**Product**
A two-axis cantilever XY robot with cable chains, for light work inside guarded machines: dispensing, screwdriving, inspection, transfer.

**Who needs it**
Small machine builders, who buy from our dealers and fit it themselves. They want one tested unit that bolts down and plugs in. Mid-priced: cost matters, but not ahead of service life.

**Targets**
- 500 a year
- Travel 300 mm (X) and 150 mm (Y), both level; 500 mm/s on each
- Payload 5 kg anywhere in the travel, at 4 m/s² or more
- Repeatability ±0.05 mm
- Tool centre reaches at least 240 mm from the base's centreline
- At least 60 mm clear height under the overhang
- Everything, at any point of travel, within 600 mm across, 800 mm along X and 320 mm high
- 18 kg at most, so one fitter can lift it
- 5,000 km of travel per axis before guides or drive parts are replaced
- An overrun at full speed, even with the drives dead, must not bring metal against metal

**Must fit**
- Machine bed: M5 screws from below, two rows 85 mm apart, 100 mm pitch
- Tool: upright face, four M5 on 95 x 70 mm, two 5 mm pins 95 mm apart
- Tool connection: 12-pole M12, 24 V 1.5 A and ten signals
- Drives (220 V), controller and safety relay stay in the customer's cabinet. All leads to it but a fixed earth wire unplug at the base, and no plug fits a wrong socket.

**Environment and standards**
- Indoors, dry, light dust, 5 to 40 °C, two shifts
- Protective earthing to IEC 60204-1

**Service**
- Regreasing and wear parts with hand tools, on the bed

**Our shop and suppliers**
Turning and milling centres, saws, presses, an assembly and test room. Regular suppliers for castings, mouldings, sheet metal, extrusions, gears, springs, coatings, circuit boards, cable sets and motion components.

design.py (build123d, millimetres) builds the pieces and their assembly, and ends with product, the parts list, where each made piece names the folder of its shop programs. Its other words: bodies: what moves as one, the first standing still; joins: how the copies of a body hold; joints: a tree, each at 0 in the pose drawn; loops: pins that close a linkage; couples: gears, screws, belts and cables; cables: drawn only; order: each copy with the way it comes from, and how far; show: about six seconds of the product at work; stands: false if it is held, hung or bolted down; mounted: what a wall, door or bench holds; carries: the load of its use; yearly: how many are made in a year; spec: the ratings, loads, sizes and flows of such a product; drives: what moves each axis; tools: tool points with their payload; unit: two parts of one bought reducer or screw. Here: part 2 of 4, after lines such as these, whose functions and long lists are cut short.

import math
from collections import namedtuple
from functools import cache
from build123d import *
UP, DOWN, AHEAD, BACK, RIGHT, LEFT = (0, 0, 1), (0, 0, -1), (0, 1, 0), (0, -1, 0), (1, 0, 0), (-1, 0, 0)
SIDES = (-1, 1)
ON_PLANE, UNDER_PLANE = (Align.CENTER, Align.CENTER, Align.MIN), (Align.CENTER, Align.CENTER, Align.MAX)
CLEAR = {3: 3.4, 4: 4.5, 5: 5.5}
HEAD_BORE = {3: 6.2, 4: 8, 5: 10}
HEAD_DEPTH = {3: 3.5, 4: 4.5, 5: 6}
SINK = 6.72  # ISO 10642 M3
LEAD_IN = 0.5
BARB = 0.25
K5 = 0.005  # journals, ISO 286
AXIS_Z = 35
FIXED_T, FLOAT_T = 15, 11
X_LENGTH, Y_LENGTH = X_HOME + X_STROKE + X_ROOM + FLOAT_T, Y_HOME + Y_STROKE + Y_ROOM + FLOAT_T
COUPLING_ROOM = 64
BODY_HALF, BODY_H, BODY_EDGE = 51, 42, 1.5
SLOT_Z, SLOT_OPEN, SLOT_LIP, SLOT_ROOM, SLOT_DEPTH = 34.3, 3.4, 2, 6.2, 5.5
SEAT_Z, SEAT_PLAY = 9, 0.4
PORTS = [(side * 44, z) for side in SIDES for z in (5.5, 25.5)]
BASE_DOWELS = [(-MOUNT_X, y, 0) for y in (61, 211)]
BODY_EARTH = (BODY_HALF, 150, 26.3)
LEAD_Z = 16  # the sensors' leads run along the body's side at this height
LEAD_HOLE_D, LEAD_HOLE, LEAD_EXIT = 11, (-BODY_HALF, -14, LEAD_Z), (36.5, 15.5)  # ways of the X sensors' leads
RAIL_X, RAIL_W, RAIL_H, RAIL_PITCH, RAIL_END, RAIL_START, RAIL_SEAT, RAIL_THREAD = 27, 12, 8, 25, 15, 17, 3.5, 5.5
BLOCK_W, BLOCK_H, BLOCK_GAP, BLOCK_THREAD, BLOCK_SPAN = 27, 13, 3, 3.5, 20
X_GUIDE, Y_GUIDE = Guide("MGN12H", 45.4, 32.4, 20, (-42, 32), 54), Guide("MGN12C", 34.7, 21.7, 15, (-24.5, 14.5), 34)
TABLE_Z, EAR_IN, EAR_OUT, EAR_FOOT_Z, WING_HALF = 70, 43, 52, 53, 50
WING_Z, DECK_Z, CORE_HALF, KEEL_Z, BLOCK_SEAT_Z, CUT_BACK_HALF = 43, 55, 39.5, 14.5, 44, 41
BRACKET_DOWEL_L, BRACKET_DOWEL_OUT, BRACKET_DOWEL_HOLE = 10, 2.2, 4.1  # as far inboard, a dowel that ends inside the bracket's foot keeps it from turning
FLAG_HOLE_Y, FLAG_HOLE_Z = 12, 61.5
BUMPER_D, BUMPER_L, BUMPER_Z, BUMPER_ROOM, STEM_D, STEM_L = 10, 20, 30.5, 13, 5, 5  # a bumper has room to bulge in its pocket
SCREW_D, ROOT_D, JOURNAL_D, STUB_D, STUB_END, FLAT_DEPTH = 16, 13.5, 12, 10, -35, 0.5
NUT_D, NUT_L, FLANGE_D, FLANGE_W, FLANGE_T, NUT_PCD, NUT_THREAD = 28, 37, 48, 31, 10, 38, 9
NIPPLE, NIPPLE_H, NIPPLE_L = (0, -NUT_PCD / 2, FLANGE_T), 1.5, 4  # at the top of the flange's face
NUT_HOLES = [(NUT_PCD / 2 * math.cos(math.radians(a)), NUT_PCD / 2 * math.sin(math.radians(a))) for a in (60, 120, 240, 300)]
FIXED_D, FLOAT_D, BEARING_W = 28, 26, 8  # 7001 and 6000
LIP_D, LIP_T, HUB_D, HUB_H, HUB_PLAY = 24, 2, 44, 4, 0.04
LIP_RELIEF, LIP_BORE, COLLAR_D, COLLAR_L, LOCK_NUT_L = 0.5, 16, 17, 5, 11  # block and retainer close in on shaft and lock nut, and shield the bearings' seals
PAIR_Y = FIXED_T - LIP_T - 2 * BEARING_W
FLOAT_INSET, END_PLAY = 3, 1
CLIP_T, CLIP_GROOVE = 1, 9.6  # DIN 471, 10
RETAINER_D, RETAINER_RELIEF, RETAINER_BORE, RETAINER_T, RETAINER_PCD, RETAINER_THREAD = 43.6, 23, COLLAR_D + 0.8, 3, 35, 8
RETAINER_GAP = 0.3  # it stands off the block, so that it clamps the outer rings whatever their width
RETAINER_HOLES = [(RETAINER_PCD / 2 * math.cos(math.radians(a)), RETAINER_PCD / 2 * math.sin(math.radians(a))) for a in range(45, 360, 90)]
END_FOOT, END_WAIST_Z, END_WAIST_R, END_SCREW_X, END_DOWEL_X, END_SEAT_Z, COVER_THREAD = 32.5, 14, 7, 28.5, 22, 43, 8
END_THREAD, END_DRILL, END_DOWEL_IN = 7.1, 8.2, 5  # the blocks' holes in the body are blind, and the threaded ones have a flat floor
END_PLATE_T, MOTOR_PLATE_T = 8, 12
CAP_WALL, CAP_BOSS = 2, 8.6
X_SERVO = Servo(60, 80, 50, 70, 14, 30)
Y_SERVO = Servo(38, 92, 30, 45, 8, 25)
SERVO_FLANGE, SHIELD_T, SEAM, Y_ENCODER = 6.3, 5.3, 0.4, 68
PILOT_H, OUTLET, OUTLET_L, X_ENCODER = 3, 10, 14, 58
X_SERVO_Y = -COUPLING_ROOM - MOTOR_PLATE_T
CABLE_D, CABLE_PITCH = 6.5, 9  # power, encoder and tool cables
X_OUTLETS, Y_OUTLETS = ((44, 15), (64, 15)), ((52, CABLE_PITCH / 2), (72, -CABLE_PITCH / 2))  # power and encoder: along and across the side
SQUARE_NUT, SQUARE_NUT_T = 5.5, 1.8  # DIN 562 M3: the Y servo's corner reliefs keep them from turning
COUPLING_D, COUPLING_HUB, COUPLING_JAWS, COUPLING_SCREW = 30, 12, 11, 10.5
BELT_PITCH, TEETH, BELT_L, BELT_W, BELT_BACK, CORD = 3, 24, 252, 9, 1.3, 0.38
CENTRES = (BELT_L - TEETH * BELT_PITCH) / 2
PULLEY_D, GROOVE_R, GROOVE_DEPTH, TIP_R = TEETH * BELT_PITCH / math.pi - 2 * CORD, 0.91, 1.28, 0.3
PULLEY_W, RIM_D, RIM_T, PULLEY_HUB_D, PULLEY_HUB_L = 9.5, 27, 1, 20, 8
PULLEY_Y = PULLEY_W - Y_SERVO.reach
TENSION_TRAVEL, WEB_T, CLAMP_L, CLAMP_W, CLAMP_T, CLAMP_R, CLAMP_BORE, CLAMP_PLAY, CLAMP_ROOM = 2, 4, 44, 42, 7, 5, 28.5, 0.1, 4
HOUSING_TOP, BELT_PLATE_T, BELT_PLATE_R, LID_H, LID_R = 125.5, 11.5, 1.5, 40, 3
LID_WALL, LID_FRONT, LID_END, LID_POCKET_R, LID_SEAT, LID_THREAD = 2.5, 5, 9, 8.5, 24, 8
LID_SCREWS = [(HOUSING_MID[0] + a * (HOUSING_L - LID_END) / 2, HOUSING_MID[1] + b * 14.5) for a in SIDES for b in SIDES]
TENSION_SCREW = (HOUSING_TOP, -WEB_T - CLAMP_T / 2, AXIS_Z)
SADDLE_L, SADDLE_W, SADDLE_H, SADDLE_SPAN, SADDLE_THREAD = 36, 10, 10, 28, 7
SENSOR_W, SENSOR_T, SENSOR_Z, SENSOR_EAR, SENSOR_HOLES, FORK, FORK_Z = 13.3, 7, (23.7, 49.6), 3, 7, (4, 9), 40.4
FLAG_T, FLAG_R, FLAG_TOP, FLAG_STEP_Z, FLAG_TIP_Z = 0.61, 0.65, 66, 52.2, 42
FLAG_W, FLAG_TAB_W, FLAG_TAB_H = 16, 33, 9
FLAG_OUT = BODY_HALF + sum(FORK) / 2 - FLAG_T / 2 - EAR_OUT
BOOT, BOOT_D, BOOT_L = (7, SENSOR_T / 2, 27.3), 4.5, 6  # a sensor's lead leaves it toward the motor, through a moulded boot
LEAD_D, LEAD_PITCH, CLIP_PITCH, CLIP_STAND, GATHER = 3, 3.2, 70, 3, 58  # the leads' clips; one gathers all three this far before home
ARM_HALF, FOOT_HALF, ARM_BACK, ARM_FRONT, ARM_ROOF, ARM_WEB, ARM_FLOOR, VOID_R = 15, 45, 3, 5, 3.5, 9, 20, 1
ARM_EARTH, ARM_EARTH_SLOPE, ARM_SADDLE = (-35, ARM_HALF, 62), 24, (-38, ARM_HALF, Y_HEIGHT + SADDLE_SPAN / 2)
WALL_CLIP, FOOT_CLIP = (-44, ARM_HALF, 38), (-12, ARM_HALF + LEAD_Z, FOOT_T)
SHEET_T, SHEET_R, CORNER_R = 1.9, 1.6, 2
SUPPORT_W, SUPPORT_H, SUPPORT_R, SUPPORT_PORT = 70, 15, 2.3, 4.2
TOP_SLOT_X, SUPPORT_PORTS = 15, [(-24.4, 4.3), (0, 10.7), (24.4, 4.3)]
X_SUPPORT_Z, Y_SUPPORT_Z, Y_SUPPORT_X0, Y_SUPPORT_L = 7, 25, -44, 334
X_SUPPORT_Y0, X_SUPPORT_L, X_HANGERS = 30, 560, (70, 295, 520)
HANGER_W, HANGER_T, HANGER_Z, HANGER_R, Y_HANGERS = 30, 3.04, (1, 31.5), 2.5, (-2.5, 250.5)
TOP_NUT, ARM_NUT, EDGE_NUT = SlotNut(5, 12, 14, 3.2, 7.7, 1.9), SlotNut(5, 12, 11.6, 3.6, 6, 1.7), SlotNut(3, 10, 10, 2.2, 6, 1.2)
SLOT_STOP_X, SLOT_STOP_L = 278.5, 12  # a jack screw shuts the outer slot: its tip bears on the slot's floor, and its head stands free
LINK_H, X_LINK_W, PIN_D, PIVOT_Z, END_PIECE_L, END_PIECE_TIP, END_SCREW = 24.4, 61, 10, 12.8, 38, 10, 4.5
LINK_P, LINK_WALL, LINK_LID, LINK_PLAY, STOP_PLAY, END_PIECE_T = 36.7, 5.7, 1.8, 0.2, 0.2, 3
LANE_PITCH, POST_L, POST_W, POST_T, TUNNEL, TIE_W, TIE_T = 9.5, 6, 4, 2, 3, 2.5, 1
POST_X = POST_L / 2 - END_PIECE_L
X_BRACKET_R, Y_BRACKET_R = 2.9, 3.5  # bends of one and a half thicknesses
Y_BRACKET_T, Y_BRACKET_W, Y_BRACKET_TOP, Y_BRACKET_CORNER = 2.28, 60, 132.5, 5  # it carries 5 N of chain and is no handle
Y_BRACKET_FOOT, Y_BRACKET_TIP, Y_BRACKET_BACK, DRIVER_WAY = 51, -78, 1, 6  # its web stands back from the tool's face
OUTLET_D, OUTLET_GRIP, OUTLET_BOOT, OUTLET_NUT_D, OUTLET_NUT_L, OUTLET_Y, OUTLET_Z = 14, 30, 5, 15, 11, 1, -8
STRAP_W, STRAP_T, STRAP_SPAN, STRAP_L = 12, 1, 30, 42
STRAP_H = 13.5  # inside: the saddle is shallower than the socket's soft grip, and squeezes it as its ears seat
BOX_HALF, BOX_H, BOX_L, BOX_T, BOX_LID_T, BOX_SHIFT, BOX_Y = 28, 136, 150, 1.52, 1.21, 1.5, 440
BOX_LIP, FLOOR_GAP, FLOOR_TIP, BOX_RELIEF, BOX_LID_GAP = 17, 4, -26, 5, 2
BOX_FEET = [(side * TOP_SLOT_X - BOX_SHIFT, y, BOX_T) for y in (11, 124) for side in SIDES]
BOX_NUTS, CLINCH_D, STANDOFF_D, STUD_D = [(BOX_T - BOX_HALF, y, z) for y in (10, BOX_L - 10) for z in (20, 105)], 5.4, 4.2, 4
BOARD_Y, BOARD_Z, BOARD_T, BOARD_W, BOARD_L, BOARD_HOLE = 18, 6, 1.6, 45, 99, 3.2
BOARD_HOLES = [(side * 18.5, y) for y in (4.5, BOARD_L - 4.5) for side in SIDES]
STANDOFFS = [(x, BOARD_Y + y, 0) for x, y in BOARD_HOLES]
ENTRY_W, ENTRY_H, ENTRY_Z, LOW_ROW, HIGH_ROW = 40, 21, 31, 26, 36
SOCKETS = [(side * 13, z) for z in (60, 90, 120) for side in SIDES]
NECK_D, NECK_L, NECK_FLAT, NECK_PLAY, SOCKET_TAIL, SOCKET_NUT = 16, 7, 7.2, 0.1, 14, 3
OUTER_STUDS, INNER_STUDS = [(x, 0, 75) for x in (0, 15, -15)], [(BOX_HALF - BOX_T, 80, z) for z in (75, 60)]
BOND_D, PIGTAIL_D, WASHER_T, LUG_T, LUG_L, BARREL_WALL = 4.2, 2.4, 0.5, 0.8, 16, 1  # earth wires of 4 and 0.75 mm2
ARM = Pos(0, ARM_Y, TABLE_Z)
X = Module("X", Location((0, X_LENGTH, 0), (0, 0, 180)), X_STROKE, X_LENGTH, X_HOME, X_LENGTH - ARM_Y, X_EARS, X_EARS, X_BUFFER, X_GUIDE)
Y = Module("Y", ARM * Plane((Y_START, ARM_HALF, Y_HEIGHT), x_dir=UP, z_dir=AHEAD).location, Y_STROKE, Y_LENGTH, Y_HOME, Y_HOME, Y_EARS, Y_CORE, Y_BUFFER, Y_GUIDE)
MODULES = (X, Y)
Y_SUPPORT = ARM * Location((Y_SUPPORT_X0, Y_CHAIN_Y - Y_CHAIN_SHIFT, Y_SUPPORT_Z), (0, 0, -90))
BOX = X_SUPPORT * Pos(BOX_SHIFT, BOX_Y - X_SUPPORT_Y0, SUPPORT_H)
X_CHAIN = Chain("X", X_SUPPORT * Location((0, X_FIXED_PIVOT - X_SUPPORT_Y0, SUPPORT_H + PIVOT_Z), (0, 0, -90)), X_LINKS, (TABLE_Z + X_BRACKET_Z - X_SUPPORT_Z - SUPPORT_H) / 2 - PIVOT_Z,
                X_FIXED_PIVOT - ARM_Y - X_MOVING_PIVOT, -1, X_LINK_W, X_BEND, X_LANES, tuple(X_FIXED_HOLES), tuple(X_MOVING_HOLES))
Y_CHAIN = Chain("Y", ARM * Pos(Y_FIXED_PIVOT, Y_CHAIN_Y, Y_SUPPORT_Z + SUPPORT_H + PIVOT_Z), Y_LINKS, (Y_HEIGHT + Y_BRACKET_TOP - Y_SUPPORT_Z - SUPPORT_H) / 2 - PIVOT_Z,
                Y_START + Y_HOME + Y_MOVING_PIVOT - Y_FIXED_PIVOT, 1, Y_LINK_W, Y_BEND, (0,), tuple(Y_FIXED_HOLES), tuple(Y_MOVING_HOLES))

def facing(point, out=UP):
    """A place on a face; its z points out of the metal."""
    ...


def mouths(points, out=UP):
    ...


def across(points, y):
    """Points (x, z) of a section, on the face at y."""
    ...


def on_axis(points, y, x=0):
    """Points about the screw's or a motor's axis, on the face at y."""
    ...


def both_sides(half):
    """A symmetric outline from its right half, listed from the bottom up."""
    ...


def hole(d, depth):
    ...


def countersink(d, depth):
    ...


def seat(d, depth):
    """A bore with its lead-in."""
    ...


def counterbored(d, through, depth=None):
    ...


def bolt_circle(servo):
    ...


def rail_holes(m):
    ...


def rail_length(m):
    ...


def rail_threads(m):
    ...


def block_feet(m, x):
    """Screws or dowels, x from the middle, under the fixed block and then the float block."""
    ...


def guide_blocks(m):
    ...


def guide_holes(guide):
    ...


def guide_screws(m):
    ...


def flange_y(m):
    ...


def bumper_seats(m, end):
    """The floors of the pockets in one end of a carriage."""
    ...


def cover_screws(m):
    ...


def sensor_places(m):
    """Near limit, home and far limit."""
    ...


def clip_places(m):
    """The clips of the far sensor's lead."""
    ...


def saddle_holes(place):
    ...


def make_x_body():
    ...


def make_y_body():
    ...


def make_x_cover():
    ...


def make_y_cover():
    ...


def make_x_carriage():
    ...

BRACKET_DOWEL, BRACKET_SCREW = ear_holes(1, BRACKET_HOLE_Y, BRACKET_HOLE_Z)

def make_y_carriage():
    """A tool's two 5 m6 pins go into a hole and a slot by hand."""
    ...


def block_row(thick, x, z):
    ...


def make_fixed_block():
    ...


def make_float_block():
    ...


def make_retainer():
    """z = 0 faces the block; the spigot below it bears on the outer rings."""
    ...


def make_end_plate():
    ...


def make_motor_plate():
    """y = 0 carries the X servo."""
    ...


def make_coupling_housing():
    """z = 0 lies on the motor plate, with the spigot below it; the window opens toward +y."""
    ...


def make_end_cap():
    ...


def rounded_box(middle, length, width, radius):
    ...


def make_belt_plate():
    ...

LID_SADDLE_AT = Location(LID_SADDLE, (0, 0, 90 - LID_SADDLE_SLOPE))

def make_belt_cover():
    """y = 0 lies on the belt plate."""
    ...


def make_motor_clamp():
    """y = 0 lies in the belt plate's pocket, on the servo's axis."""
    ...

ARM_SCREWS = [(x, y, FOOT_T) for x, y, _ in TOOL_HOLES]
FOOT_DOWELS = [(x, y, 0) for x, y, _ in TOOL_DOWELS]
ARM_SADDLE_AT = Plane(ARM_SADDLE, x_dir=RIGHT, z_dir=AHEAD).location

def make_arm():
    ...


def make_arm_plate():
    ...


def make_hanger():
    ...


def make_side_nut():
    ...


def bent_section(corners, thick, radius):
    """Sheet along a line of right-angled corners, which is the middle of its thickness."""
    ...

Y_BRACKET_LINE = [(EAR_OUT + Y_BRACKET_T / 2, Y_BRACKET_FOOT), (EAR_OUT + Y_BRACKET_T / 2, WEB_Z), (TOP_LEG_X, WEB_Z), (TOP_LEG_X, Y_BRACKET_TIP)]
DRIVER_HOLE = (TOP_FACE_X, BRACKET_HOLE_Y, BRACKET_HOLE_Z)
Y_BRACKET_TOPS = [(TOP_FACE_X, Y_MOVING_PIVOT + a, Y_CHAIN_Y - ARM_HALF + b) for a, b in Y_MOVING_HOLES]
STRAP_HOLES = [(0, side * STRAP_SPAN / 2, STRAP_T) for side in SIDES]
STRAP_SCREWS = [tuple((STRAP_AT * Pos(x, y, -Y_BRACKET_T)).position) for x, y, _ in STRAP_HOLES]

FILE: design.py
def make_y_bracket():
    """In the Y carriage's frame: it stands on the upper ear and reaches back over the servo and the arm."""
    with BuildPart() as bracket:
        extrude(Plane.XZ * bent_section(Y_BRACKET_LINE, Y_BRACKET_T, Y_BRACKET_R), Y_BRACKET_W / 2, both=True)
        tips = bracket.edges().filter_by(Axis.X).group_by(Axis.Z)
        fillet(tips[0] + tips[1], Y_BRACKET_CORNER)
        for points, out, d in (([BRACKET_SCREW], LEFT, CLEAR[4]), ([BRACKET_DOWEL], LEFT, BRACKET_DOWEL_HOLE), ([DRIVER_HOLE], RIGHT, DRIVER_WAY), (Y_BRACKET_TOPS + STRAP_SCREWS, RIGHT, CLEAR[5])):
            with mouths(points, out):
                hole(d, Y_BRACKET_T)
    return bracket.part


FLAG_LINE = [(FLAG_T / 2, FLAG_TOP), (FLAG_T / 2, FLAG_STEP_Z - FLAG_T / 2), (FLAG_OUT + FLAG_T / 2, FLAG_STEP_Z - FLAG_T / 2), (FLAG_OUT + FLAG_T / 2, FLAG_TIP_Z)]
FLAG_HOLES = [(FLAG_T, side * FLAG_HOLE_Y, FLAG_HOLE_Z) for side in SIDES]


def make_flag():
    """x = 0 lies on the carriage's ear."""
    with BuildPart() as flag:
        extrude(Plane.XZ * bent_section(FLAG_LINE, FLAG_T, FLAG_R), FLAG_W / 2, both=True)
        extrude(Plane.YZ * rounded_box((0, FLAG_TOP - FLAG_TAB_H / 2), FLAG_TAB_W, FLAG_TAB_H, CORNER_R), FLAG_T, dir=RIGHT)
        with mouths(FLAG_HOLES, RIGHT):
            hole(CLEAR[3], FLAG_T)
    return flag.part


# ---------------------------------------------------------------- the wiring box


WALL_X, WALL_Y, BOX_BEND = BOX_HALF - BOX_T / 2, (BOX_T / 2, BOX_L - BOX_T / 2), SHEET_R + BOX_T
BOX_LINE = [(-WALL_X, BOX_LIP), (-WALL_X, WALL_Y[0]), (WALL_X, WALL_Y[0]), (WALL_X, WALL_Y[1]), (-WALL_X, WALL_Y[1]), (-WALL_X, BOX_L - BOX_LIP)]
FLOOR_LINE = [(WALL_X, 2 * BOX_RELIEF), (WALL_X, BOX_T / 2), (FLOOR_TIP, BOX_T / 2)]
NOTCH_X = BOX_HALF - BOX_BEND - LEAD_IN  # the corners' notches run right through the bends
BOX_LID_LINE = [(-BOX_HALF - BOX_LID_T / 2, BOX_LID_GAP), (-BOX_HALF - BOX_LID_T / 2, BOX_H + BOX_LID_T / 2), (BOX_HALF, BOX_H + BOX_LID_T / 2)]
BOX_LID_HOLES = [(-BOX_HALF - BOX_LID_T, y, z) for _, y, z in BOX_NUTS]


def socket_hole():
    with BuildSketch() as opening:
        Circle(NECK_D / 2 + NECK_PLAY)
        with Locations((0, NECK_FLAT + NECK_PLAY)):
            Rectangle(NECK_D, NECK_D, align=(Align.CENTER, Align.MIN), mode=Mode.SUBTRACT)
    return opening.sketch


def make_box_base():
    """The inner wall, with the floor and both ends bent from it; the ends' lips take the lid's screws."""
    with BuildPart() as base:
        extrude(bent_section(BOX_LINE, BOX_T, SHEET_R), BOX_H, dir=UP)
        with Locations((NOTCH_X, 0, 0)):
            Box(BOX_HALF, BOX_L, BOX_RELIEF, align=Align.MIN, mode=Mode.SUBTRACT)
        with Locations((-NOTCH_X, 0, BOX_H)):  # room for the lid's bend
            Box(BOX_HALF, BOX_L, BOX_LID_GAP, align=(Align.MAX, Align.MIN, Align.MAX), mode=Mode.SUBTRACT)
        extrude(Plane.XZ.offset(-FLOOR_GAP) * bent_section(FLOOR_LINE, BOX_T, SHEET_R), BOX_L - 2 * FLOOR_GAP, dir=AHEAD)
        extrude(Plane.XZ * rounded_box((0, ENTRY_Z), ENTRY_W, ENTRY_H, CORNER_R), BOX_L, dir=AHEAD, mode=Mode.SUBTRACT)
        with BuildSketch(Plane.XZ.offset(-BOX_L)):
            with Locations(*SOCKETS):
                add(socket_hole())
        extrude(amount=BOX_T, mode=Mode.SUBTRACT)
        for points, out, d in ((BOX_FEET, UP, CLEAR[5]), (STANDOFFS, DOWN, STANDOFF_D), (BOX_NUTS, RIGHT, CLINCH_D), (OUTER_STUDS, BACK, STUD_D), (INNER_STUDS, LEFT, STUD_D)):
            with mouths(points, out):
                hole(d, BOX_T)
    return base.part


def make_box_lid():
    with BuildPart() as lid:
        extrude(Plane.XZ * bent_section(BOX_LID_LINE, BOX_LID_T, SHEET_R), BOX_L, dir=AHEAD)
        fillet(lid.edges().filter_by(Axis.X).group_by(Axis.Z)[0] + lid.edges().filter_by(Axis.Z).group_by(Axis.X)[-1], CORNER_R)
        with mouths(BOX_LID_HOLES, LEFT):
            hole(CLEAR[4], BOX_LID_T)
    return lid.part


def make_sensor_board():
    with BuildPart() as board:
        Box(BOARD_W, BOARD_L, BOARD_T, align=(Align.CENTER, Align.MIN, Align.MIN))
        with Locations(*BOARD_HOLES):
            Hole(BOARD_HOLE / 2)
    return board.part


# ---------------------------------------------------------------- bought parts

CAP_HEADS = {3: (5.5, 3, 2.5), 4: (7, 4, 3), 5: (8.5, 5, 4)}  # across, high, key
BUTTON_HEADS = {3: (5.7, 1.65, 2), 4: (7.6, 2.2, 2.5), 5: (9.5, 2.75, 3)}


def turned(outline):
    """A round part about z, from its half outline (r, z)."""
    with BuildPart() as part:
        with BuildSketch(Plane.XZ):
            Polygon(*outline, align=None)
        revolve(axis=Axis.Z)
    return part.part


def keyed(blank, top, key, depth):
    with BuildPart() as screw:
        add(blank)
        with BuildSketch(Plane.XY.offset(top)):
            RegularPolygon(key / 2, 6, major_radius=False)
        extrude(amount=-depth, mode=Mode.SUBTRACT)
    return screw.part


def shank(d, length):
    return [(0, -length), (0.4 * d, -length), (d / 2, 0.1 * d - length)]


@cache
def make_cap_screw(d, length):
    wide, high, key = CAP_HEADS[d]
    return keyed(turned([*shank(d, length), (d / 2, 0), (wide / 2, 0), (wide / 2, 0.9 * high), (wide / 2 - 0.1 * high, high), (0, high)]), high, key, 0.55 * high)


@cache
def make_button_screw(d, length):
    wide, high, key = BUTTON_HEADS[d]
    with BuildPart() as blank:
        with BuildSketch(Plane.XZ):
            with BuildLine():
                Polyline((0.7 * key, high), (0, high), *shank(d, length), (d / 2, 0), (wide / 2, 0), (wide / 2, 0.15 * high))
                RadiusArc((wide / 2, 0.15 * high), (0.7 * key, high), -0.55 * wide)
            make_face()
        revolve(axis=Axis.Z)
    return keyed(blank.part, high, key, 0.6 * high)


@cache
def make_sunk_screw(length):
    return keyed(turned([*shank(3, length), (1.5, 1.5 - SINK / 2), (SINK / 2, 0), (0, 0)]), 0, 2, 1.3)


def make_set_screw():
    return keyed(turned([*shank(4, 5), (2, 0), (0, 0)]), 0, 2, 2)


@cache
def make_dowel(d, length):
    return turned([(0, 0), (0.4 * d, 0), (d / 2, 0.1 * d), (d / 2, length - 0.1 * d), (0.4 * d, length), (0, length)])


@cache
def make_nut(d, flats, high):
    with BuildPart() as nut:
        with BuildSketch():
            RegularPolygon(flats / 2, 6, major_radius=False)
            Circle(d / 2, mode=Mode.SUBTRACT)
        extrude(amount=high)
    return nut.part


def make_square_nut():
    with BuildPart() as nut:
        Box(SQUARE_NUT, SQUARE_NUT, SQUARE_NUT_T, align=ON_PLANE)
        Hole(1.5)
    return nut.part


def make_clinch_nut():
    return turned([(2, -0.9), (CLINCH_D / 2, -0.9), (CLINCH_D / 2, 0), (3.95, 0), (3.95, 2), (2, 2)])


def make_stud():
    return turned([(0, 0), (STUD_D / 2, 0), (STUD_D / 2, 9.5), (1.55, 10), (0, 10)])


def make_toothed_washer():
    """As it lies once it is tightened."""
    with BuildPart() as washer:
        with BuildSketch():
            Circle(4)
            Circle(2.15, mode=Mode.SUBTRACT)
            with PolarLocations(4, 11):
                Rectangle(1.8, 0.4, mode=Mode.SUBTRACT)
        extrude(amount=WASHER_T)
    return washer.part


def make_slot_nut(size):
    """z = 0 bears on the slot's lips; the slot runs along x."""
    with BuildPart() as nut:
        Box(size.length, size.wide, size.thick, align=UNDER_PLANE)
        chamfer(nut.edges().group_by(Axis.Z)[0], LEAD_IN)
        Box(size.length, size.rib, size.rise, align=ON_PLANE)
        Hole(size.d / 2)
    return nut.part


def ring(bore, outside, width):
    return turned([(bore / 2, 0), (outside / 2, 0), (outside / 2, width), (bore / 2, width)])


def make_lock_nut():
    """z = 0 bears on the inner ring."""
    with BuildPart() as nut:
        Cylinder(COLLAR_D / 2, COLLAR_L, align=ON_PLANE)
        with BuildSketch(Plane.XY.offset(COLLAR_L)):
            RegularPolygon(9.5, 6, major_radius=False)
        extrude(amount=LOCK_NUT_L - COLLAR_L)
        Hole(JOURNAL_D / 2)
    return nut.part


def make_circlip():
    with BuildPart() as clip:
        with BuildSketch():
            with Locations((0.3, 0)):
                Circle(6.3)
            with Locations((-5.6, 1.9), (-5.6, -1.9)):
                Circle(1.3)
            Circle(CLIP_GROOVE / 2, mode=Mode.SUBTRACT)
            Rectangle(JOURNAL_D, 1, align=(Align.MAX, Align.CENTER), mode=Mode.SUBTRACT)
        extrude(amount=CLIP_T)
    return clip.part


def barbs(r, length):
    """Two ribs of a soft stem, which stand proud of its hole."""
    return [(r + BARB, 1.5 - length), (r, 1.5 - length), (r + BARB, 3.5 - length), (r, 3.5 - length), (r, 0)]


def make_bumper():
    return turned([(0, -STEM_L), (STEM_D / 2 - LEAD_IN, -STEM_L), *barbs(STEM_D / 2, STEM_L), (BUMPER_D / 2, 0), (BUMPER_D / 2, BUMPER_L - 1), (BUMPER_D / 2 - 1, BUMPER_L), (0, BUMPER_L)])


def make_lead_bush():
    """z = 0 lies on the wall."""
    r, wall, length = LEAD_HOLE_D / 2, 0.7, 5.5
    return turned([(r - wall, -length), (r - 0.3, -length), *barbs(r, length), (r + wall, 0), (r + wall, 0.6), (r - wall, 0.6)])


@cache
def make_lead_clip(leads):
    """z = 0 sticks to its face; the leads run along x, side by side."""
    spread = (leads - 1) * LEAD_PITCH
    with BuildPart() as clip:
        extrude(rounded_box((0, 0), 12, spread + 7, 1), 1, dir=UP)
        Box(6, spread + 5.4, 2 * CLIP_STAND, align=ON_PLANE)
        with BuildSketch(Plane.YZ):
            with Locations((0, CLIP_STAND)):
                SlotOverall(spread + LEAD_PITCH, LEAD_D)
                Rectangle(2, CLIP_STAND, align=(Align.CENTER, Align.MIN))
        extrude(amount=3, both=True, mode=Mode.SUBTRACT)
    return clip.part


def make_tie(d):
    """Round a cable, which runs along x through the origin, and the post under it."""
    with BuildPart() as tie:
        with BuildSketch(Plane.YZ):
            with Locations((0, d / 2)):  # its lock
                Rectangle(4.5, 3.5, align=(Align.CENTER, Align.MIN))
            for grow, mode in ((TIE_T, Mode.ADD), (0, Mode.SUBTRACT)):
                Circle(d / 2 + grow, mode=mode)
                Polygon(*both_sides([(POST_W / 2 + grow, -d / 2 - POST_T - grow), (d / 2 + grow, 0)]), align=None, mode=mode)
        extrude(amount=TIE_W / 2, both=True)
    return tie.part


def make_nipple():
    """The flat funnel type."""
    with BuildPart() as nipple:
        add(turned([*shank(4, NIPPLE_L), (2, 0), (0, 0)]))
        with BuildSketch():
            RegularPolygon(3, 6, major_radius=False)
        extrude(amount=NIPPLE_H)
        Hole(0.6)
        with mouths([(0, 0, NIPPLE_H)]):
            countersink(3.6, 1.2)
    return nipple.part


def rail_section(play=0):
    half, groove = RAIL_W / 2 + play, RAIL_H - 2.5
    return both_sides([(half, 0), (half, groove - 1), (half - 1, groove), (half, groove + 1), (half, RAIL_H + play)])


def make_rail(m):
    with BuildPart() as rail:
        with BuildSketch(Plane.XZ):
            Polygon(*rail_section(), align=None)
        extrude(amount=rail_length(m), dir=AHEAD)
        with mouths([(0, y, RAIL_H) for y in rail_holes(m)]):
            hole(3.5, RAIL_H)
            hole(6, RAIL_H - RAIL_SEAT)
    return rail.part


@cache
def make_guide_block(guide):
    with BuildPart() as block:
        with Locations((0, 0, BLOCK_GAP)):
            Box(BLOCK_W, guide.steel, BLOCK_H - BLOCK_GAP, align=ON_PLANE)
            Box(BLOCK_W - 0.6, guide.length, BLOCK_H - BLOCK_GAP - 0.4, align=ON_PLANE)  # ball returns and end seals
        with BuildSketch(Plane.XZ):
            Polygon(*rail_section(0.03), align=None)
        extrude(amount=guide.length, both=True, mode=Mode.SUBTRACT)
        with mouths([(x, y, BLOCK_H) for x, y in guide_holes(guide)]):
            hole(3, BLOCK_THREAD)
    return block.part


def make_ball_screw(m):
    """Along z, which is the module's y."""
    lip, far = FIXED_T - LIP_T, m.length - FLOAT_INSET
    steps = [(STUB_D - 0.01, STUB_END, PULLEY_Y), (JOURNAL_D, PULLEY_Y, PAIR_Y), (JOURNAL_D + K5, PAIR_Y, lip), (SCREW_D - 1, lip, FIXED_T + 1), (SCREW_D, FIXED_T + 1, far - BEARING_W - 2),
             (ROOT_D, far - BEARING_W - 2, far - BEARING_W), (STUB_D + K5, far - BEARING_W, far), (CLIP_GROOVE, far, far + CLIP_T + 0.1), (STUB_D, far + CLIP_T + 0.1, m.length - END_PLAY)]
    with BuildPart() as screw:
        add(turned([(0, STUB_END), *[(d / 2, z) for d, *ends in steps for z in ends], (0, steps[-1][2])]))
        chamfer(screw.faces().sort_by(Axis.Z)[0].edges() + screw.faces().sort_by(Axis.Z)[-1].edges(), 0.3)
        if m is Y:  # flat for the pulley's set screw
            with Locations((STUB_D / 2 - FLAT_DEPTH, 0, STUB_END)):
                Box(STUB_D, STUB_D, PULLEY_HUB_L + 2, align=(Align.MIN, Align.CENTER, Align.MIN), mode=Mode.SUBTRACT)
    return screw.part


def make_ball_nut():
    """z = 0 is the flange's seat."""
    with BuildPart() as nut:
        with BuildSketch():
            Circle(FLANGE_D / 2)
            Rectangle(FLANGE_W, FLANGE_D + 1, mode=Mode.INTERSECT)
        extrude(amount=FLANGE_T)
        Cylinder((NUT_D - 0.02) / 2, NUT_L, align=UNDER_PLANE)
        chamfer(nut.faces().sort_by(Axis.Z)[0].edges(), 1)
        Hole(SCREW_D / 2 + 0.05)
        with mouths([(x, y, FLANGE_T) for x, y in NUT_HOLES]):
            counterbored(4, FLANGE_T)
        with mouths([NIPPLE]):
            hole(4, NIPPLE_L + 1)
        with mouths([(0, NIPPLE[1], FLANGE_T - NIPPLE_L - 1)], BACK):  # grease way
            hole(2, NUT_PCD / 2)
    return nut.part


def servo_case(servo, corner, relief, reliefs, encoder, outlets):
    """The flange lies at z = 0 and the case behind it, toward +z; the leads leave the side toward -y."""
    with BuildPart() as case:
        with BuildSketch():
            RectangleRounded(servo.frame, servo.frame, corner)
        extrude(amount=encoder)
        with BuildSketch(Plane.XY.offset(encoder)):
            RectangleRounded(servo.frame - 0.6, servo.frame - 0.6, corner)
        extrude(amount=servo.length - encoder)
        fillet(case.faces().sort_by(Axis.Z)[-1].edges(), 2)
        for seam in (encoder - SHIELD_T, encoder):  # both sides of the rear bearing shield
            with BuildSketch(Plane.XY.offset(seam)):
                RectangleRounded(servo.frame + 1, servo.frame + 1, corner)
                RectangleRounded(servo.frame - 4 * SEAM, servo.frame - 4 * SEAM, corner, mode=Mode.SUBTRACT)
            extrude(amount=SEAM, mode=Mode.SUBTRACT)
        for start, end in reliefs:
            with BuildSketch(Plane.XY.offset(start)):
                with GridLocations(servo.frame, servo.frame, 2, 2):
                    RectangleRounded(2 * relief, 2 * relief, 0.35 * relief)
            extrude(amount=end - start, mode=Mode.SUBTRACT)
        Cylinder((servo.pilot - 0.02) / 2, PILOT_H, align=UNDER_PLANE)
        with Locations(*[(offset, 1 - servo.frame / 2, along + OUTLET_L / 2) for along, offset in outlets]):
            Box(OUTLET - 1.5, OUTLET + 1, OUTLET_L, align=(Align.CENTER, Align.MAX, Align.CENTER))
        with mouths([(0, 0, -PILOT_H)], DOWN):
            hole(servo.shaft + 0.05, servo.length / 2)
    return case.part


def make_x_servo():
    with BuildPart() as case:
        add(servo_case(X_SERVO, 7, 10.5, [(SERVO_FLANGE, X_SERVO.length)], X_ENCODER, X_OUTLETS))
        with mouths([(x, y, SERVO_FLANGE) for x, y in bolt_circle(X_SERVO)]):
            hole(CLEAR[5], SERVO_FLANGE)
    return case.part


def make_y_servo():
    with BuildPart() as case:
        add(servo_case(Y_SERVO, 3, 6.6, [(SERVO_FLANGE, 53), (Y_ENCODER, Y_SERVO.length)], Y_ENCODER, Y_OUTLETS))
        with mouths([(x, y, Y_ENCODER) for x, y in bolt_circle(Y_SERVO)]):  # heads of the screws that hold the case together
            Cylinder(2.6, 2.5, align=ON_PLANE)
        with mouths([(x, y, SERVO_FLANGE) for x, y in bolt_circle(Y_SERVO)]):
            hole(CLEAR[3], SERVO_FLANGE)
    return case.part


def make_servo_shaft(servo):
    with BuildPart() as shaft:
        with Locations((0, 0, -servo.reach)):
            Cylinder((servo.shaft - 0.01) / 2, servo.reach + servo.length / 2 - PILOT_H - 0.1, align=ON_PLANE)
        chamfer(shaft.faces().sort_by(Axis.Z)[0].edges(), LEAD_IN)
        if servo is Y_SERVO:  # flat for the pulley's set screw
            with Locations((servo.shaft / 2 - FLAT_DEPTH, 0, -servo.reach)):
                Box(servo.shaft, servo.shaft, servo.reach - 5, align=(Align.MIN, Align.CENTER, Align.MIN), mode=Mode.SUBTRACT)
    return shaft.part


def quarter(start, inner, trim):
    """A sector of the coupling, 45 degrees wide."""
    with BuildSketch() as sector:
        Polygon((0, 0), *[(COUPLING_D * math.cos(math.radians(a)), COUPLING_D * math.sin(math.radians(a))) for a in (start, start + 45)], align=None)
        Circle(COUPLING_D / 2 - trim, mode=Mode.INTERSECT)
        Circle(inner, mode=Mode.SUBTRACT)
    return sector.sketch


COUPLING_SEAT = (COUPLING_SCREW, -4, -COUPLING_HUB / 2)


def make_coupling_hub(bore):
    """A slit clamp hub below z = 0, with two jaws above it."""
    with BuildPart() as hub:
        Cylinder(COUPLING_D / 2, COUPLING_HUB, align=UNDER_PLANE)
        for start in (22.5, 202.5):
            extrude(quarter(start, 8, 0), COUPLING_JAWS - 1, dir=UP)
        hole(bore, COUPLING_HUB)
        Box(COUPLING_D, 1.2, COUPLING_HUB, align=(Align.MIN, Align.CENTER, Align.MAX), mode=Mode.SUBTRACT)
        with mouths([COUPLING_SEAT], BACK):
            hole(3, COUPLING_D / 2 + 2)
            hole(CLEAR[3], -COUPLING_SEAT[1])
            Cylinder(HEAD_BORE[3] / 2, COUPLING_D, align=ON_PLANE, mode=Mode.SUBTRACT)
    return hub.part


def make_spider():
    with BuildPart() as spider:
        with BuildSketch():
            Circle(7.9)
            for start in range(0, 360, 90):
                add(quarter(start + 67.5, 7, 0.2))
        extrude(amount=COUPLING_JAWS)
    return spider.part


PULLEY_L = PULLEY_W + RIM_T + PULLEY_HUB_L
SET_SCREW_Z = PULLEY_L - PULLEY_HUB_L / 2


def make_pulley(bore):
    """HTD 3M teeth from z = 0, then the rim and the hub. The two pulleys face opposite ways, so their rims guide both edges of the belt."""
    with BuildPart() as wheel:
        with BuildSketch() as teeth:
            Circle(PULLEY_D / 2)
            with PolarLocations(PULLEY_D / 2, TEETH):
                SlotOverall(2 * GROOVE_DEPTH, 2 * GROOVE_R, mode=Mode.SUBTRACT)
            fillet(teeth.vertices(Select.LAST).group_by(lambda corner: round(math.hypot(corner.X, corner.Y), 2))[-1], TIP_R)
        extrude(amount=PULLEY_W)
        with Locations((0, 0, PULLEY_W)):
            Cylinder(RIM_D / 2, RIM_T, align=ON_PLANE)
            Cylinder(PULLEY_HUB_D / 2, RIM_T + PULLEY_HUB_L, align=ON_PLANE)
        with mouths([(0, 0, 0)], DOWN):
            seat(bore, PULLEY_L)
        with mouths([(0, 0, PULLEY_L)]):
            countersink(bore + 2 * LEAD_IN, LEAD_IN)
        with mouths([(PULLEY_HUB_D / 2, 0, SET_SCREW_Z)], RIGHT):
            hole(4, PULLEY_HUB_D / 2)
    return wheel.part


def make_belt():
    with BuildPart() as belt:
        with BuildSketch():
            with Locations((CENTRES / 2, 0)):
                SlotCenterToCenter(CENTRES, PULLEY_D + 2 * BELT_BACK)
                SlotCenterToCenter(CENTRES, PULLEY_D + 0.04, mode=Mode.SUBTRACT)
        extrude(amount=BELT_W)
    return belt.part


def make_sensor():
    """x = 0 lies on the body's side; z is the module's."""
    low, high = SENSOR_Z
    with BuildPart() as sensor:
        with BuildSketch(Plane.XZ):
            Polygon((0.9, low), (SENSOR_W, low), (SENSOR_W, high), (FORK[1], high), (FORK[1], FORK_Z), (FORK[0], FORK_Z), (FORK[0], high), (0.3, high), (0.3, 27), (0.9, 27), align=None)
        extrude(amount=SENSOR_T / 2, both=True)
        with BuildSketch(Plane.YZ):
            with Locations((0, SLOT_Z)):
                SlotCenterToCenter(2 * SENSOR_HOLES, SENSOR_T)
        extrude(amount=SENSOR_EAR)
        with mouths([(SENSOR_EAR, side * SENSOR_HOLES, SLOT_Z) for side in SIDES], RIGHT):
            hole(CLEAR[3], SENSOR_EAR)
        with Locations((6.9, 0, low)):
            with GridLocations(3.2, 0, 4, 1):  # terminals
                Box(1.6, 1, 1.4, align=UNDER_PLANE)
        with mouths([BOOT], AHEAD):
            Cone(BOOT_D / 2, LEAD_D / 2 + 0.3, BOOT_L, align=ON_PLANE)
    return sensor.part


LEAF = LINK_WALL / 2 - LINK_PLAY


def link_stop(chain):
    """The angle between two links in the chain's own radius, and their play."""
    return 2 * math.degrees(math.asin(LINK_P / 2 / chain.bend)) + STOP_PLAY


def make_chain_link(chain, first=False, last=False):
    """Pivots at x = 0 and LINK_P, the inside of the bend toward +z. The lids butt when it is straight and at its stop."""
    r, room, stop = LINK_H / 2, chain.width / 2 - LINK_WALL, link_stop(chain)
    cut, low, high = (r * math.tan(math.radians(angle)) for angle in (stop / 2, 12, stop - 9))
    inner, outer = room + LINK_PLAY, chain.width / 2 - LEAF
    waist = [(0, 0), (low, -r), (LINK_P - low, -r), (LINK_P, 0), (LINK_P - high, r), (high, r)]
    with BuildPart() as link:
        with BuildSketch(Plane.XZ.offset(room)):
            Polygon(*waist, align=None)
            with Locations((0, 0), (LINK_P, 0)):
                Circle(r + LINK_PLAY, mode=Mode.SUBTRACT)
        extrude(amount=LINK_WALL)
        for x, eye, through in ((0, True, first), (LINK_P, last, last)):
            with BuildSketch(Plane.XZ.offset(outer if eye else inner)):
                with Locations((x, 0)):
                    Circle(r)
                with Locations(((x + LINK_P / 2) / 2, 0)):
                    Rectangle(LINK_P / 2, LINK_H)
                with Locations((LINK_P - x, 0)):
                    Circle(r + LINK_PLAY, mode=Mode.SUBTRACT)
            extrude(amount=LEAF)
            with BuildSketch(Plane.XZ.offset(outer if eye else inner + LEAF)):
                with Locations((x, 0)):
                    Circle(PIN_D / 2 + eye * LINK_PLAY / 4)
            extrude(amount=LEAF if through else LEAF - 0.8, mode=Mode.SUBTRACT if eye else Mode.ADD)
        mirror(about=Plane.XZ)
        with BuildSketch(Plane.XZ):
            with Locations((LINK_P / 2, LINK_LID / 2 - r)):
                Rectangle(LINK_P - LINK_PLAY / 2, LINK_LID)
            with Locations((LINK_P / 2, r - LINK_LID / 2)):
                Rectangle(LINK_P - 2 * cut, LINK_LID)
        extrude(amount=room, both=True)
        if not first:  # a tongue shuts the gap that opens in the bend
            with BuildSketch(Plane.XZ):
                Circle(r - LINK_LID - LINK_PLAY)
                Circle(r - LINK_LID - LINK_PLAY - 1, mode=Mode.SUBTRACT)
                Polygon((0, 0), (-r * math.tan(math.radians(stop)), -r), (2, -r), (2, 0), align=None, mode=Mode.INTERSECT)
                with Locations((1.5, LINK_LID - r)):
                    Rectangle(2, 2)
            extrude(amount=room, both=True)
    return link.part

def make_chain_end(chain):
    """The pivot is at x = 0, the seat at z = -PIVOT_Z."""
    r, room = LINK_H / 2, chain.width / 2 - LINK_WALL
    cheek = [(-END_PIECE_L, -r), (-3, -r), (-3, 3), (-END_PIECE_L, END_PIECE_TIP - PIVOT_Z)]
    with BuildPart() as end:
        with BuildSketch(Plane.XZ.offset(room)):
            Polygon(*cheek, align=None)
            Circle(r + LINK_PLAY, mode=Mode.SUBTRACT)
        extrude(amount=LINK_WALL)
        with BuildSketch(Plane.XZ.offset(room + LINK_PLAY)):
            Polygon(*cheek, align=None)
            Circle(r)
        extrude(amount=LEAF)
        with BuildSketch(Plane.XZ.offset(chain.width / 2)):
            Circle(PIN_D / 2)
        extrude(amount=-LEAF - 2 * LINK_PLAY)
        mirror(about=Plane.XZ)
        with Locations((-END_PIECE_L, 0, -PIVOT_Z)):
            Box(END_PIECE_L - LINK_PLAY / 2, 2 * room, END_PIECE_T, align=(Align.MIN, Align.CENTER, Align.MIN))
        with Locations(*[(POST_X, lane, END_PIECE_T - PIVOT_Z) for lane in chain.lanes]):
            Box(POST_L, POST_W, PIVOT_Z - END_PIECE_T - CABLE_D / 2, align=ON_PLANE)
            Box(TUNNEL, POST_W, PIVOT_Z - END_PIECE_T - CABLE_D / 2 - POST_T, align=ON_PLANE, mode=Mode.SUBTRACT)
        with mouths(sorted({(x, side * y, END_PIECE_T - PIVOT_Z) for x, y in chain.fixed_holes + chain.moving_holes for side in SIDES})):
            hole(CLEAR[5], END_PIECE_T)
    return end.part


def make_socket(pins, keys):
    """An M12 panel connector, moulded on its cable; z = 0 lies on the panel's inside, and its keys stand at these angles."""
    floor, top = NECK_L + 2, NECK_L + 10
    mouth = [(6, NECK_L), (6, top), (5.2, top), (5.2, floor), (0, floor)]
    with BuildPart() as socket:
        add(turned([(0, -SOCKET_TAIL), (7, -SOCKET_TAIL), (7, 0), (NECK_D / 2, 0), (NECK_D / 2, NECK_L), *mouth]))
        with Locations((0, NECK_FLAT, 0)):
            Box(NECK_D, NECK_D, NECK_L, align=(Align.CENTER, Align.MIN, Align.MIN), mode=Mode.SUBTRACT)
        with BuildSketch():
            RegularPolygon(9, 6, major_radius=False, rotation=30)
        extrude(amount=-SOCKET_NUT)
        with Locations((0, 0, floor)):
            with PolarLocations(2.9, pins):
                Cylinder(0.4, 6, align=ON_PLANE)
            for angle in keys:
                with PolarLocations(5, 1, angle):
                    Box(1.4, 1.4, 7, align=ON_PLANE)
    return socket.part


def make_tool_outlet():
    """An M12 cable socket of IEC 61076-2-101: its boot lies below z = 0, and its grip and coupling nut above."""
    top = OUTLET_GRIP + OUTLET_NUT_L
    floor = top - 8
    with BuildPart() as socket:
        add(turned([(0, -OUTLET_BOOT), (CABLE_D / 2 + 1, -OUTLET_BOOT), (OUTLET_D / 2 - 1, 0), (OUTLET_D / 2, 0), (OUTLET_D / 2, OUTLET_GRIP), (OUTLET_NUT_D / 2, OUTLET_GRIP),
                    (OUTLET_NUT_D / 2, top), (6, top), (6, floor), (4.1, floor), (4.1, top - 2), (0, top - 2)]))
        with Locations((0, 0, floor)):
            with PolarLocations(2.9, 12):
                Cylinder(0.4, 6, align=ON_PLANE, mode=Mode.SUBTRACT)
            with PolarLocations(4.3, 1, 45):  # keyway
                Box(1.4, 1.4, 7, align=ON_PLANE, mode=Mode.SUBTRACT)
    return socket.part


def make_outlet_clamp():
    """A two-hole saddle. Its ears lie on z = 0, and what it holds runs along x."""
    leg = STRAP_H - OUTLET_D / 2
    with BuildPart() as clamp:
        extrude(rounded_box((0, 0), STRAP_W, STRAP_L, CORNER_R), STRAP_T, dir=UP)
        for r, mode in ((OUTLET_D / 2 + STRAP_T, Mode.ADD), (OUTLET_D / 2, Mode.SUBTRACT)):
            with BuildSketch(Plane.YZ):
                with Locations((0, leg)):
                    Circle(r)
                Rectangle(2 * r, 2 * leg, mode=Mode.SUBTRACT)
                Rectangle(2 * r, leg, align=(Align.CENTER, Align.MIN))
            extrude(amount=STRAP_W / 2, both=True, mode=mode)
        with mouths(STRAP_HOLES):
            hole(CLEAR[5], STRAP_T)
    return clamp.part


def make_entry(cables, leads):
    """A split insert that snaps into the box's end and grips each cable; y = 0 is the wall's inside. Without it, sockets and plugs pass through the opening."""
    with BuildPart() as insert:
        for grow, start, thick in ((1.2, -1.5, 1.5), (0, 0, BOX_T), (3, BOX_T, 4)):
            extrude(Plane.XZ.offset(-start) * rounded_box((0, ENTRY_Z), ENTRY_W + grow, ENTRY_H + grow, CORNER_R + grow / 2), thick, dir=AHEAD)
        for ways, d in ((cables, CABLE_D), (leads, LEAD_D)):
            with mouths(across(ways, BOX_T + 4), AHEAD):
                hole(d, 10)
    return insert.part


def make_saddle():
    """Clamps the Y servo's two cables, which run along x."""
    with BuildPart() as saddle:
        extrude(rounded_box((0, 0), SADDLE_W, SADDLE_L, 3), SADDLE_H, dir=UP)
        with mouths([(SADDLE_W / 2, side * CABLE_PITCH / 2, SADDLE_H / 2) for side in SIDES], RIGHT):
            hole(CABLE_D, SADDLE_W)
        with mouths(saddle_holes(Pos(0, 0, SADDLE_H))):
            counterbored(3, SADDLE_H)
    return saddle.part


def make_earth_lug(wire):
    barrel = wire / 2 + BARREL_WALL
    with BuildPart() as lug:
        with BuildSketch():
            Circle(4)
            Rectangle(LUG_L, 1.6 * barrel, align=(Align.MIN, Align.CENTER))
            Circle(2.15, mode=Mode.SUBTRACT)
        extrude(amount=LUG_T)
        with mouths([(LUG_L, 0, barrel)], RIGHT):
            Cylinder(barrel, 8, align=UNDER_PLANE)
            hole(wire, 6)
    return lug.part


# ---------------------------------------------------------------- places


def along(y, x=0, way=1):
    """On the screw's axis, or one beside it; z runs along the module."""
    return Plane((x, y, AXIS_Z), x_dir=RIGHT, z_dir=(0, way, 0)).location


def carriage_of(m):
    return m.frame * Pos(0, m.carriage, 0)


def float_of(m):
    return m.frame * Location((0, m.length, 0), (0, 0, 180))


def outside(y, x):
    """On the sensors' side of a module, x out from its middle."""
    return Location((-x, y, 0), (0, 0, 180))


def upright(point, out):
    """A flat piece on an upright face: its y points up and its z out."""
    return Plane(point, x_dir=Vector(UP).cross(Vector(out)), z_dir=out).location


@cache
def pivots(chain, travel=0):
    """The chain's pivots (x, z): along the support, round the bend and back to the moving end."""
    def walk(straight):
        def on_path(s):
            turn = min(max(s - straight, 0) / chain.radius, math.pi)
            return min(s, straight) + chain.radius * math.sin(turn) - max(s - straight - math.pi * chain.radius, 0), chain.radius * (1 - math.cos(turn))
        s, points = 0, [(0, 0)]
        for _ in range(chain.links):
            s = solve(lambda t: math.dist(on_path(t), points[-1]) - LINK_P, s, s + 2 * LINK_P)
            points.append(on_path(s))
        return points
    return walk(solve(lambda straight: walk(straight)[-1][0] - chain.reach - chain.way * travel, 0, chain.links * LINK_P))


def solve(rising, low, high):
    for _ in range(40):
        middle = (low + high) / 2
        low, high = (middle, high) if rising(middle) < 0 else (low, middle)
    return middle


def headings(chain, travel=0):
    points = pivots(chain, travel)
    return [math.degrees(math.atan2(abs(b[1] - a[1]), b[0] - a[0])) for a, b in zip(points, points[1:])]


def bends(chain, travel=0):
    """The angle at each pivot."""
    turns = [0, *headings(chain, travel), 180]
    return [round(b - a, 3) for a, b in zip(turns, turns[1:])]


def link_places(chain):
    return [chain.frame * Location((x, 0, z), (0, -turn, 0)) for (x, z), turn in zip(pivots(chain), headings(chain))]


def moving_end(chain):
    return chain.frame * Location((chain.reach, 0, 2 * chain.radius), (180, 0, 0))


def posts(chain, lane, d):
    """Where a cable of this size lies on its lane's posts, at the fixed and at the moving end."""
    return [end * Pos(POST_X, side * lane, (d - CABLE_D) / 2) for end, side in ((chain.frame, 1), (moving_end(chain), -1))]


def on_face(point, tail, out):
    return Plane(point, x_dir=tail, z_dir=out).location


HANGERS = [upright((-BODY_HALF, y, X_SUPPORT_Z), LEFT) for y in X_HANGERS] + [ARM * upright((x, -ARM_HALF, Y_SUPPORT_Z), BACK) for x in Y_HANGERS]
X_HUNG, Y_HUNG = HANGERS[:len(X_HANGERS)], HANGERS[len(X_HANGERS):]
BOX_FRONT, BOX_REAR = BOX * Location((0, BOX_T, 0), (0, 0, 180)), BOX * Pos(0, BOX_L - BOX_T, 0)
BOARD = BOX * Pos(0, BOARD_Y, BOARD_Z)
X_SERVO_AT = X.frame * along(X_SERVO_Y, way=-1) * Rot(0, 0, 90)
Y_SERVO_AT = Y.frame * along(0, CENTRES)
HUBS = [X.frame * along(STUB_END, way=-1) * Rot(0, 0, 180), X.frame * along(STUB_END - COUPLING_JAWS)]
MOTOR_PULLEY, SCREW_PULLEY = Y.frame * along(PULLEY_Y - PULLEY_W, CENTRES), Y.frame * along(PULLEY_Y, way=-1)
SOCKET_PLACES = [BOX_REAR * upright(p, AHEAD) for p in across(SOCKETS, 0)]
TOOL_OUTLET = carriage_of(Y) * facing((Y_BRACKET_TOP - OUTLET_D / 2, OUTLET_Y, OUTLET_Z), AHEAD)
SLOT_STOP = Y_SUPPORT * Pos(TOP_SLOT_X, SLOT_STOP_X - Y_SUPPORT_X0, SUPPORT_H)
SADDLES = [ARM * ARM_SADDLE_AT, Y.frame * Pos(0, -BELT_PLATE_T, 0) * LID_SADDLE_AT]
GATHERS = [*[m.frame * upright((-BODY_HALF, m.home - GATHER, LEAD_Z), LEFT) for m in MODULES], ARM * Pos(FOOT_CLIP), ARM * on_face(WALL_CLIP, UP, AHEAD)]
# Earth joints: on the arm and the X body, the other ends of their wires, and those of the Y and the X power socket's; x runs along the lug
*BOND_STUDS, CABINET_STUD = [BOX * on_face(p, DOWN, BACK) for p in OUTER_STUDS]
EARTHS = [ARM * on_face(ARM_EARTH, LEFT, AHEAD) * Rot(0, 0, ARM_EARTH_SLOPE), X.frame * on_face(BODY_EARTH, BACK, RIGHT), *BOND_STUDS, *[BOX * on_face(p, AHEAD, LEFT) for p in INNER_STUDS]]
EARTH_STACK = 2 * WASHER_T + LUG_T

if __name__ == "__main__":
    fixed_block, float_block, retainer = make_fixed_block(), make_float_block(), make_retainer()
    x_rail, y_rail, ball_nut, lock_nut, circlip, bumper, nipple = make_rail(X), make_rail(Y), make_ball_nut(), make_lock_nut(), make_circlip(), make_bumper(), make_nipple()
    pair_inner, pair_outer = ring(JOURNAL_D, 17.2, BEARING_W), ring(17.6, FIXED_D, BEARING_W)
    float_inner, float_outer = ring(STUB_D, 15.1, BEARING_W), ring(15.7, FLOAT_D, BEARING_W)
    sensor, flag, side_nut, edge_nut, slot_nut, hanger, arm_plate = make_sensor(), make_flag(), make_side_nut(), make_slot_nut(EDGE_NUT), make_slot_nut(TOP_NUT), make_hanger(), make_arm_plate()
    x_link, y_link, x_end, y_end = make_chain_link(X_CHAIN), make_chain_link(Y_CHAIN), make_chain_end(X_CHAIN), make_chain_end(Y_CHAIN)
    saddle, cable_tie, earth_tie, set_screw, square_nut = make_saddle(), make_tie(CABLE_D), make_tie(BOND_D), make_set_screw(), make_square_nut()
    bond_lug, pigtail_lug, washer, stud, clinch_nut, standoff = make_earth_lug(BOND_D), make_earth_lug(PIGTAIL_D), make_toothed_washer(), make_stud(), make_clinch_nut(), ring(3, STANDOFF_D, BOARD_Z)
    cap, button, sunk = make_cap_screw, make_button_screw, make_sunk_screw
    assembly = Compound(children=[
        X.frame * make_x_body(),  # X body-1
        Y.frame * make_y_body(),  # Y body-1
        X.frame * make_x_cover(),  # X cover-1
        Y.frame * make_y_cover(),  # Y cover-1
        *[m.frame * Pos(p) * sunk(10) for m in MODULES for p in cover_screws(m)],  # Cover screw
        *[X.frame * Pos(side * RAIL_X, RAIL_START, SEAT_Z) * x_rail for side in SIDES],  # X rail
        *[Y.frame * Pos(side * RAIL_X, RAIL_START, SEAT_Z) * y_rail for side in SIDES],  # Y rail
        *[m.frame * Pos(x, y, z + RAIL_SEAT) * cap(3, 8) for m in MODULES for x, y, z in rail_threads(m)],  # Rail screw
        *[carriage_of(X) * Pos(x, y, SEAT_Z) * make_guide_block(X_GUIDE) for x, y in guide_blocks(X)],  # X guide block
        *[carriage_of(Y) * Pos(x, y, SEAT_Z) * make_guide_block(Y_GUIDE) for x, y in guide_blocks(Y)],  # Y guide block
        carriage_of(X) * make_x_carriage(),  # X carriage-1
        carriage_of(Y) * make_y_carriage(),  # Y carriage-1
        *[carriage_of(m) * Pos(x, y, BLOCK_SEAT_Z) * cap(3, 25) for m in MODULES for x, y, _ in guide_screws(m)],  # Guide screw
        *[carriage_of(m) * facing(p, (0, end, 0)) * bumper for m in MODULES for end in SIDES for p in bumper_seats(m, end)],  # Bumper
        *[carriage_of(m) * along(flange_y(m)) * Pos(NIPPLE) * nipple for m in MODULES],  # Grease nipple
        *[carriage_of(m) * along(flange_y(m)) * ball_nut for m in MODULES],  # Ball nut
        *[carriage_of(m) * facing(p, AHEAD) * cap(4, 12) for m in MODULES for p in on_axis(NUT_HOLES, m.core / 2 - HEAD_DEPTH[4])],  # Flange screw
        X.frame * along(0) * make_ball_screw(X),  # X ball screw-1
        Y.frame * along(0) * make_ball_screw(Y),  # Y ball screw-1
        *[m.frame * fixed_block for m in MODULES],  # Fixed block
        *[m.frame * Pos(p) * cap(4, 40) for m in MODULES for p in block_row(FIXED_T, END_SCREW_X, END_SEAT_Z)],  # Fixed block screw
        *[m.frame * Pos(x, y, z - END_DOWEL_IN) * make_dowel(4, 10) for m in MODULES for x, y, z in block_feet(m, END_DOWEL_X)],  # Block dowel
        *[m.frame * along(PAIR_Y + k * BEARING_W) * pair_inner for m in MODULES for k in (0, 1)],  # Fixed bearing inner ring
        *[m.frame * along(PAIR_Y + k * BEARING_W) * pair_outer for m in MODULES for k in (0, 1)],  # Fixed bearing outer ring
        *[m.frame * along(-HUB_H - RETAINER_GAP, way=-1) * retainer for m in MODULES],  # Retainer
        *[m.frame * facing(p, BACK) * sunk(10) for m in MODULES for p in on_axis(RETAINER_HOLES, -HUB_H - RETAINER_GAP - RETAINER_T)],  # Retainer screw
        *[m.frame * along(PAIR_Y, way=-1) * lock_nut for m in MODULES],  # Lock nut
        *[float_of(m) * float_block for m in MODULES],  # Float block
        *[float_of(m) * Pos(p) * cap(4, 40) for m in MODULES for p in block_row(FLOAT_T, END_SCREW_X, END_SEAT_Z)],  # Float block screw
        *[float_of(m) * along(FLOAT_INSET) * float_inner for m in MODULES],  # Float bearing inner ring
        *[float_of(m) * along(FLOAT_INSET) * float_outer for m in MODULES],  # Float bearing outer ring
        *[m.frame * along(m.length - FLOAT_INSET) * circlip for m in MODULES],  # Circlip
        *[m.frame * outside(y, BODY_HALF) * sensor for m in MODULES for y in sensor_places(m)],  # Sensor
        *[m.frame * facing((-BODY_HALF - SENSOR_EAR, y + side * SENSOR_HOLES, SLOT_Z), LEFT) * cap(3, 8) for m in MODULES for y in sensor_places(m) for side in SIDES],  # Sensor screw
        *[m.frame * upright((SLOT_LIP - BODY_HALF, y, SLOT_Z), RIGHT) * side_nut for m in MODULES for y in sensor_places(m)],  # Side nut
        *[m.frame * upright((-BODY_HALF, y, LEAD_Z - LEAD_PITCH), LEFT) * make_lead_clip(1) for m in MODULES for y in clip_places(m)],  # Lead clip
        *[at * make_lead_clip(3) for at in GATHERS],  # Wide lead clip
        *[carriage_of(m) * outside(0, EAR_OUT) * flag for m in MODULES],  # Flag
        *[carriage_of(m) * outside(0, EAR_OUT) * facing(p, RIGHT) * button(3, 6) for m in MODULES for p in FLAG_HOLES],  # Flag screw
        X.frame * Pos(0, X_LENGTH, 0) * make_end_plate(),  # End plate-1
        *[X.frame * facing(p, AHEAD) * cap(4, 12) for p in across(PORTS, X_LENGTH + END_PLATE_T - HEAD_DEPTH[4])],  # End plate screw
        X.frame * Pos(0, X_SERVO_Y, 0) * make_motor_plate(),  # Motor plate-1
        X.frame * upright((0, -COUPLING_ROOM, AXIS_Z), AHEAD) * make_coupling_housing(),  # Coupling housing-1
        *[m.frame * facing(p, BACK) * cap(4, 16) for m, y in ((X, X_SERVO_Y), (Y, -BELT_PLATE_T)) for p in across(PORTS, y + HEAD_DEPTH[4])],  # Drive plate screw
        *[X.frame * facing(p, out) * make_lead_bush() for p, out in ((LEAD_HOLE, LEFT), (*across([LEAD_EXIT], X_SERVO_Y), BACK))],  # Lead bush
        X_SERVO_AT * make_x_servo(),  # X servo-1
        X_SERVO_AT * make_servo_shaft(X_SERVO),  # X servo shaft-1
        *[X_SERVO_AT * Pos(x, y, SERVO_FLANGE) * cap(5, 16) for x, y in bolt_circle(X_SERVO)],  # X servo screw
        HUBS[0] * make_coupling_hub(STUB_D),  # Coupling screw hub-1
        HUBS[1] * make_coupling_hub(X_SERVO.shaft),  # Coupling motor hub-1
        HUBS[1] * make_spider(),  # Coupling spider-1
        *[hub * facing(COUPLING_SEAT, BACK) * cap(3, 12) for hub in HUBS],  # Coupling screw
        Y.frame * Plane((0, Y_LENGTH, 0), x_dir=LEFT, z_dir=AHEAD).location * make_end_cap(),  # End cap-1
        *[Y.frame * facing(p, AHEAD) * cap(3, 10) for p in across(PORTS, Y_LENGTH + CAP_WALL)],  # End cap screw
        Y.frame * make_belt_plate(),  # Belt plate-1
        Y_SERVO_AT * make_y_servo(),  # Y servo-1
        Y_SERVO_AT * make_servo_shaft(Y_SERVO),  # Y servo shaft-1
        Y.frame * Pos(CENTRES, -WEB_T, AXIS_Z) * make_motor_clamp(),  # Motor clamp-1
        *[Y.frame * facing(p, BACK) * cap(3, 20) for p in on_axis(bolt_circle(Y_SERVO), -WEB_T - CLAMP_T, CENTRES)],  # Y servo screw
        *[Y_SERVO_AT * Pos(x, y, SERVO_FLANGE) * square_nut for x, y in bolt_circle(Y_SERVO)],  # Y servo nut
        Y.frame * facing(TENSION_SCREW, RIGHT) * Pos(0, 0, -HEAD_DEPTH[3]) * cap(3, 16),  # Tension screw-1
        MOTOR_PULLEY * make_pulley(Y_SERVO.shaft),  # Motor pulley-1
        SCREW_PULLEY * make_pulley(STUB_D),  # Screw pulley-1
        *[at * facing((d / 2 - FLAT_DEPTH + 5, 0, SET_SCREW_Z), RIGHT) * set_screw for at, d in ((MOTOR_PULLEY, Y_SERVO.shaft), (SCREW_PULLEY, STUB_D))],  # Set screw
        Y.frame * along(PULLEY_Y - (PULLEY_W + BELT_W) / 2) * make_belt(),  # Belt-1
        Y.frame * Pos(0, -BELT_PLATE_T, 0) * make_belt_cover(),  # Belt cover-1
        *[Y.frame * facing(p, BACK) * cap(3, 30) for p in across(LID_SCREWS, -BELT_PLATE_T - LID_SEAT)],  # Belt cover screw
        *[at * saddle for at in SADDLES],  # Cable saddle
        *[at * Pos(p) * cap(3, 12) for at in SADDLES for p in saddle_holes(Pos(0, 0, SADDLE_H - HEAD_DEPTH[3]))],  # Saddle screw
        ARM * make_arm(),  # Arm-1
        *[ARM * Pos(x, y, z - HEAD_DEPTH[5]) * cap(5, 20) for x, y, z in ARM_SCREWS],  # Arm screw
        *[ARM * Pos(x, y, -6) * make_dowel(5, 12) for x, y, _ in FOOT_DOWELS],  # Arm dowel
        *[Y.frame * Pos(x, y, -ARM_FRONT) * make_dowel(5, 12) for x, y, _ in BASE_DOWELS],  # Arm dowel
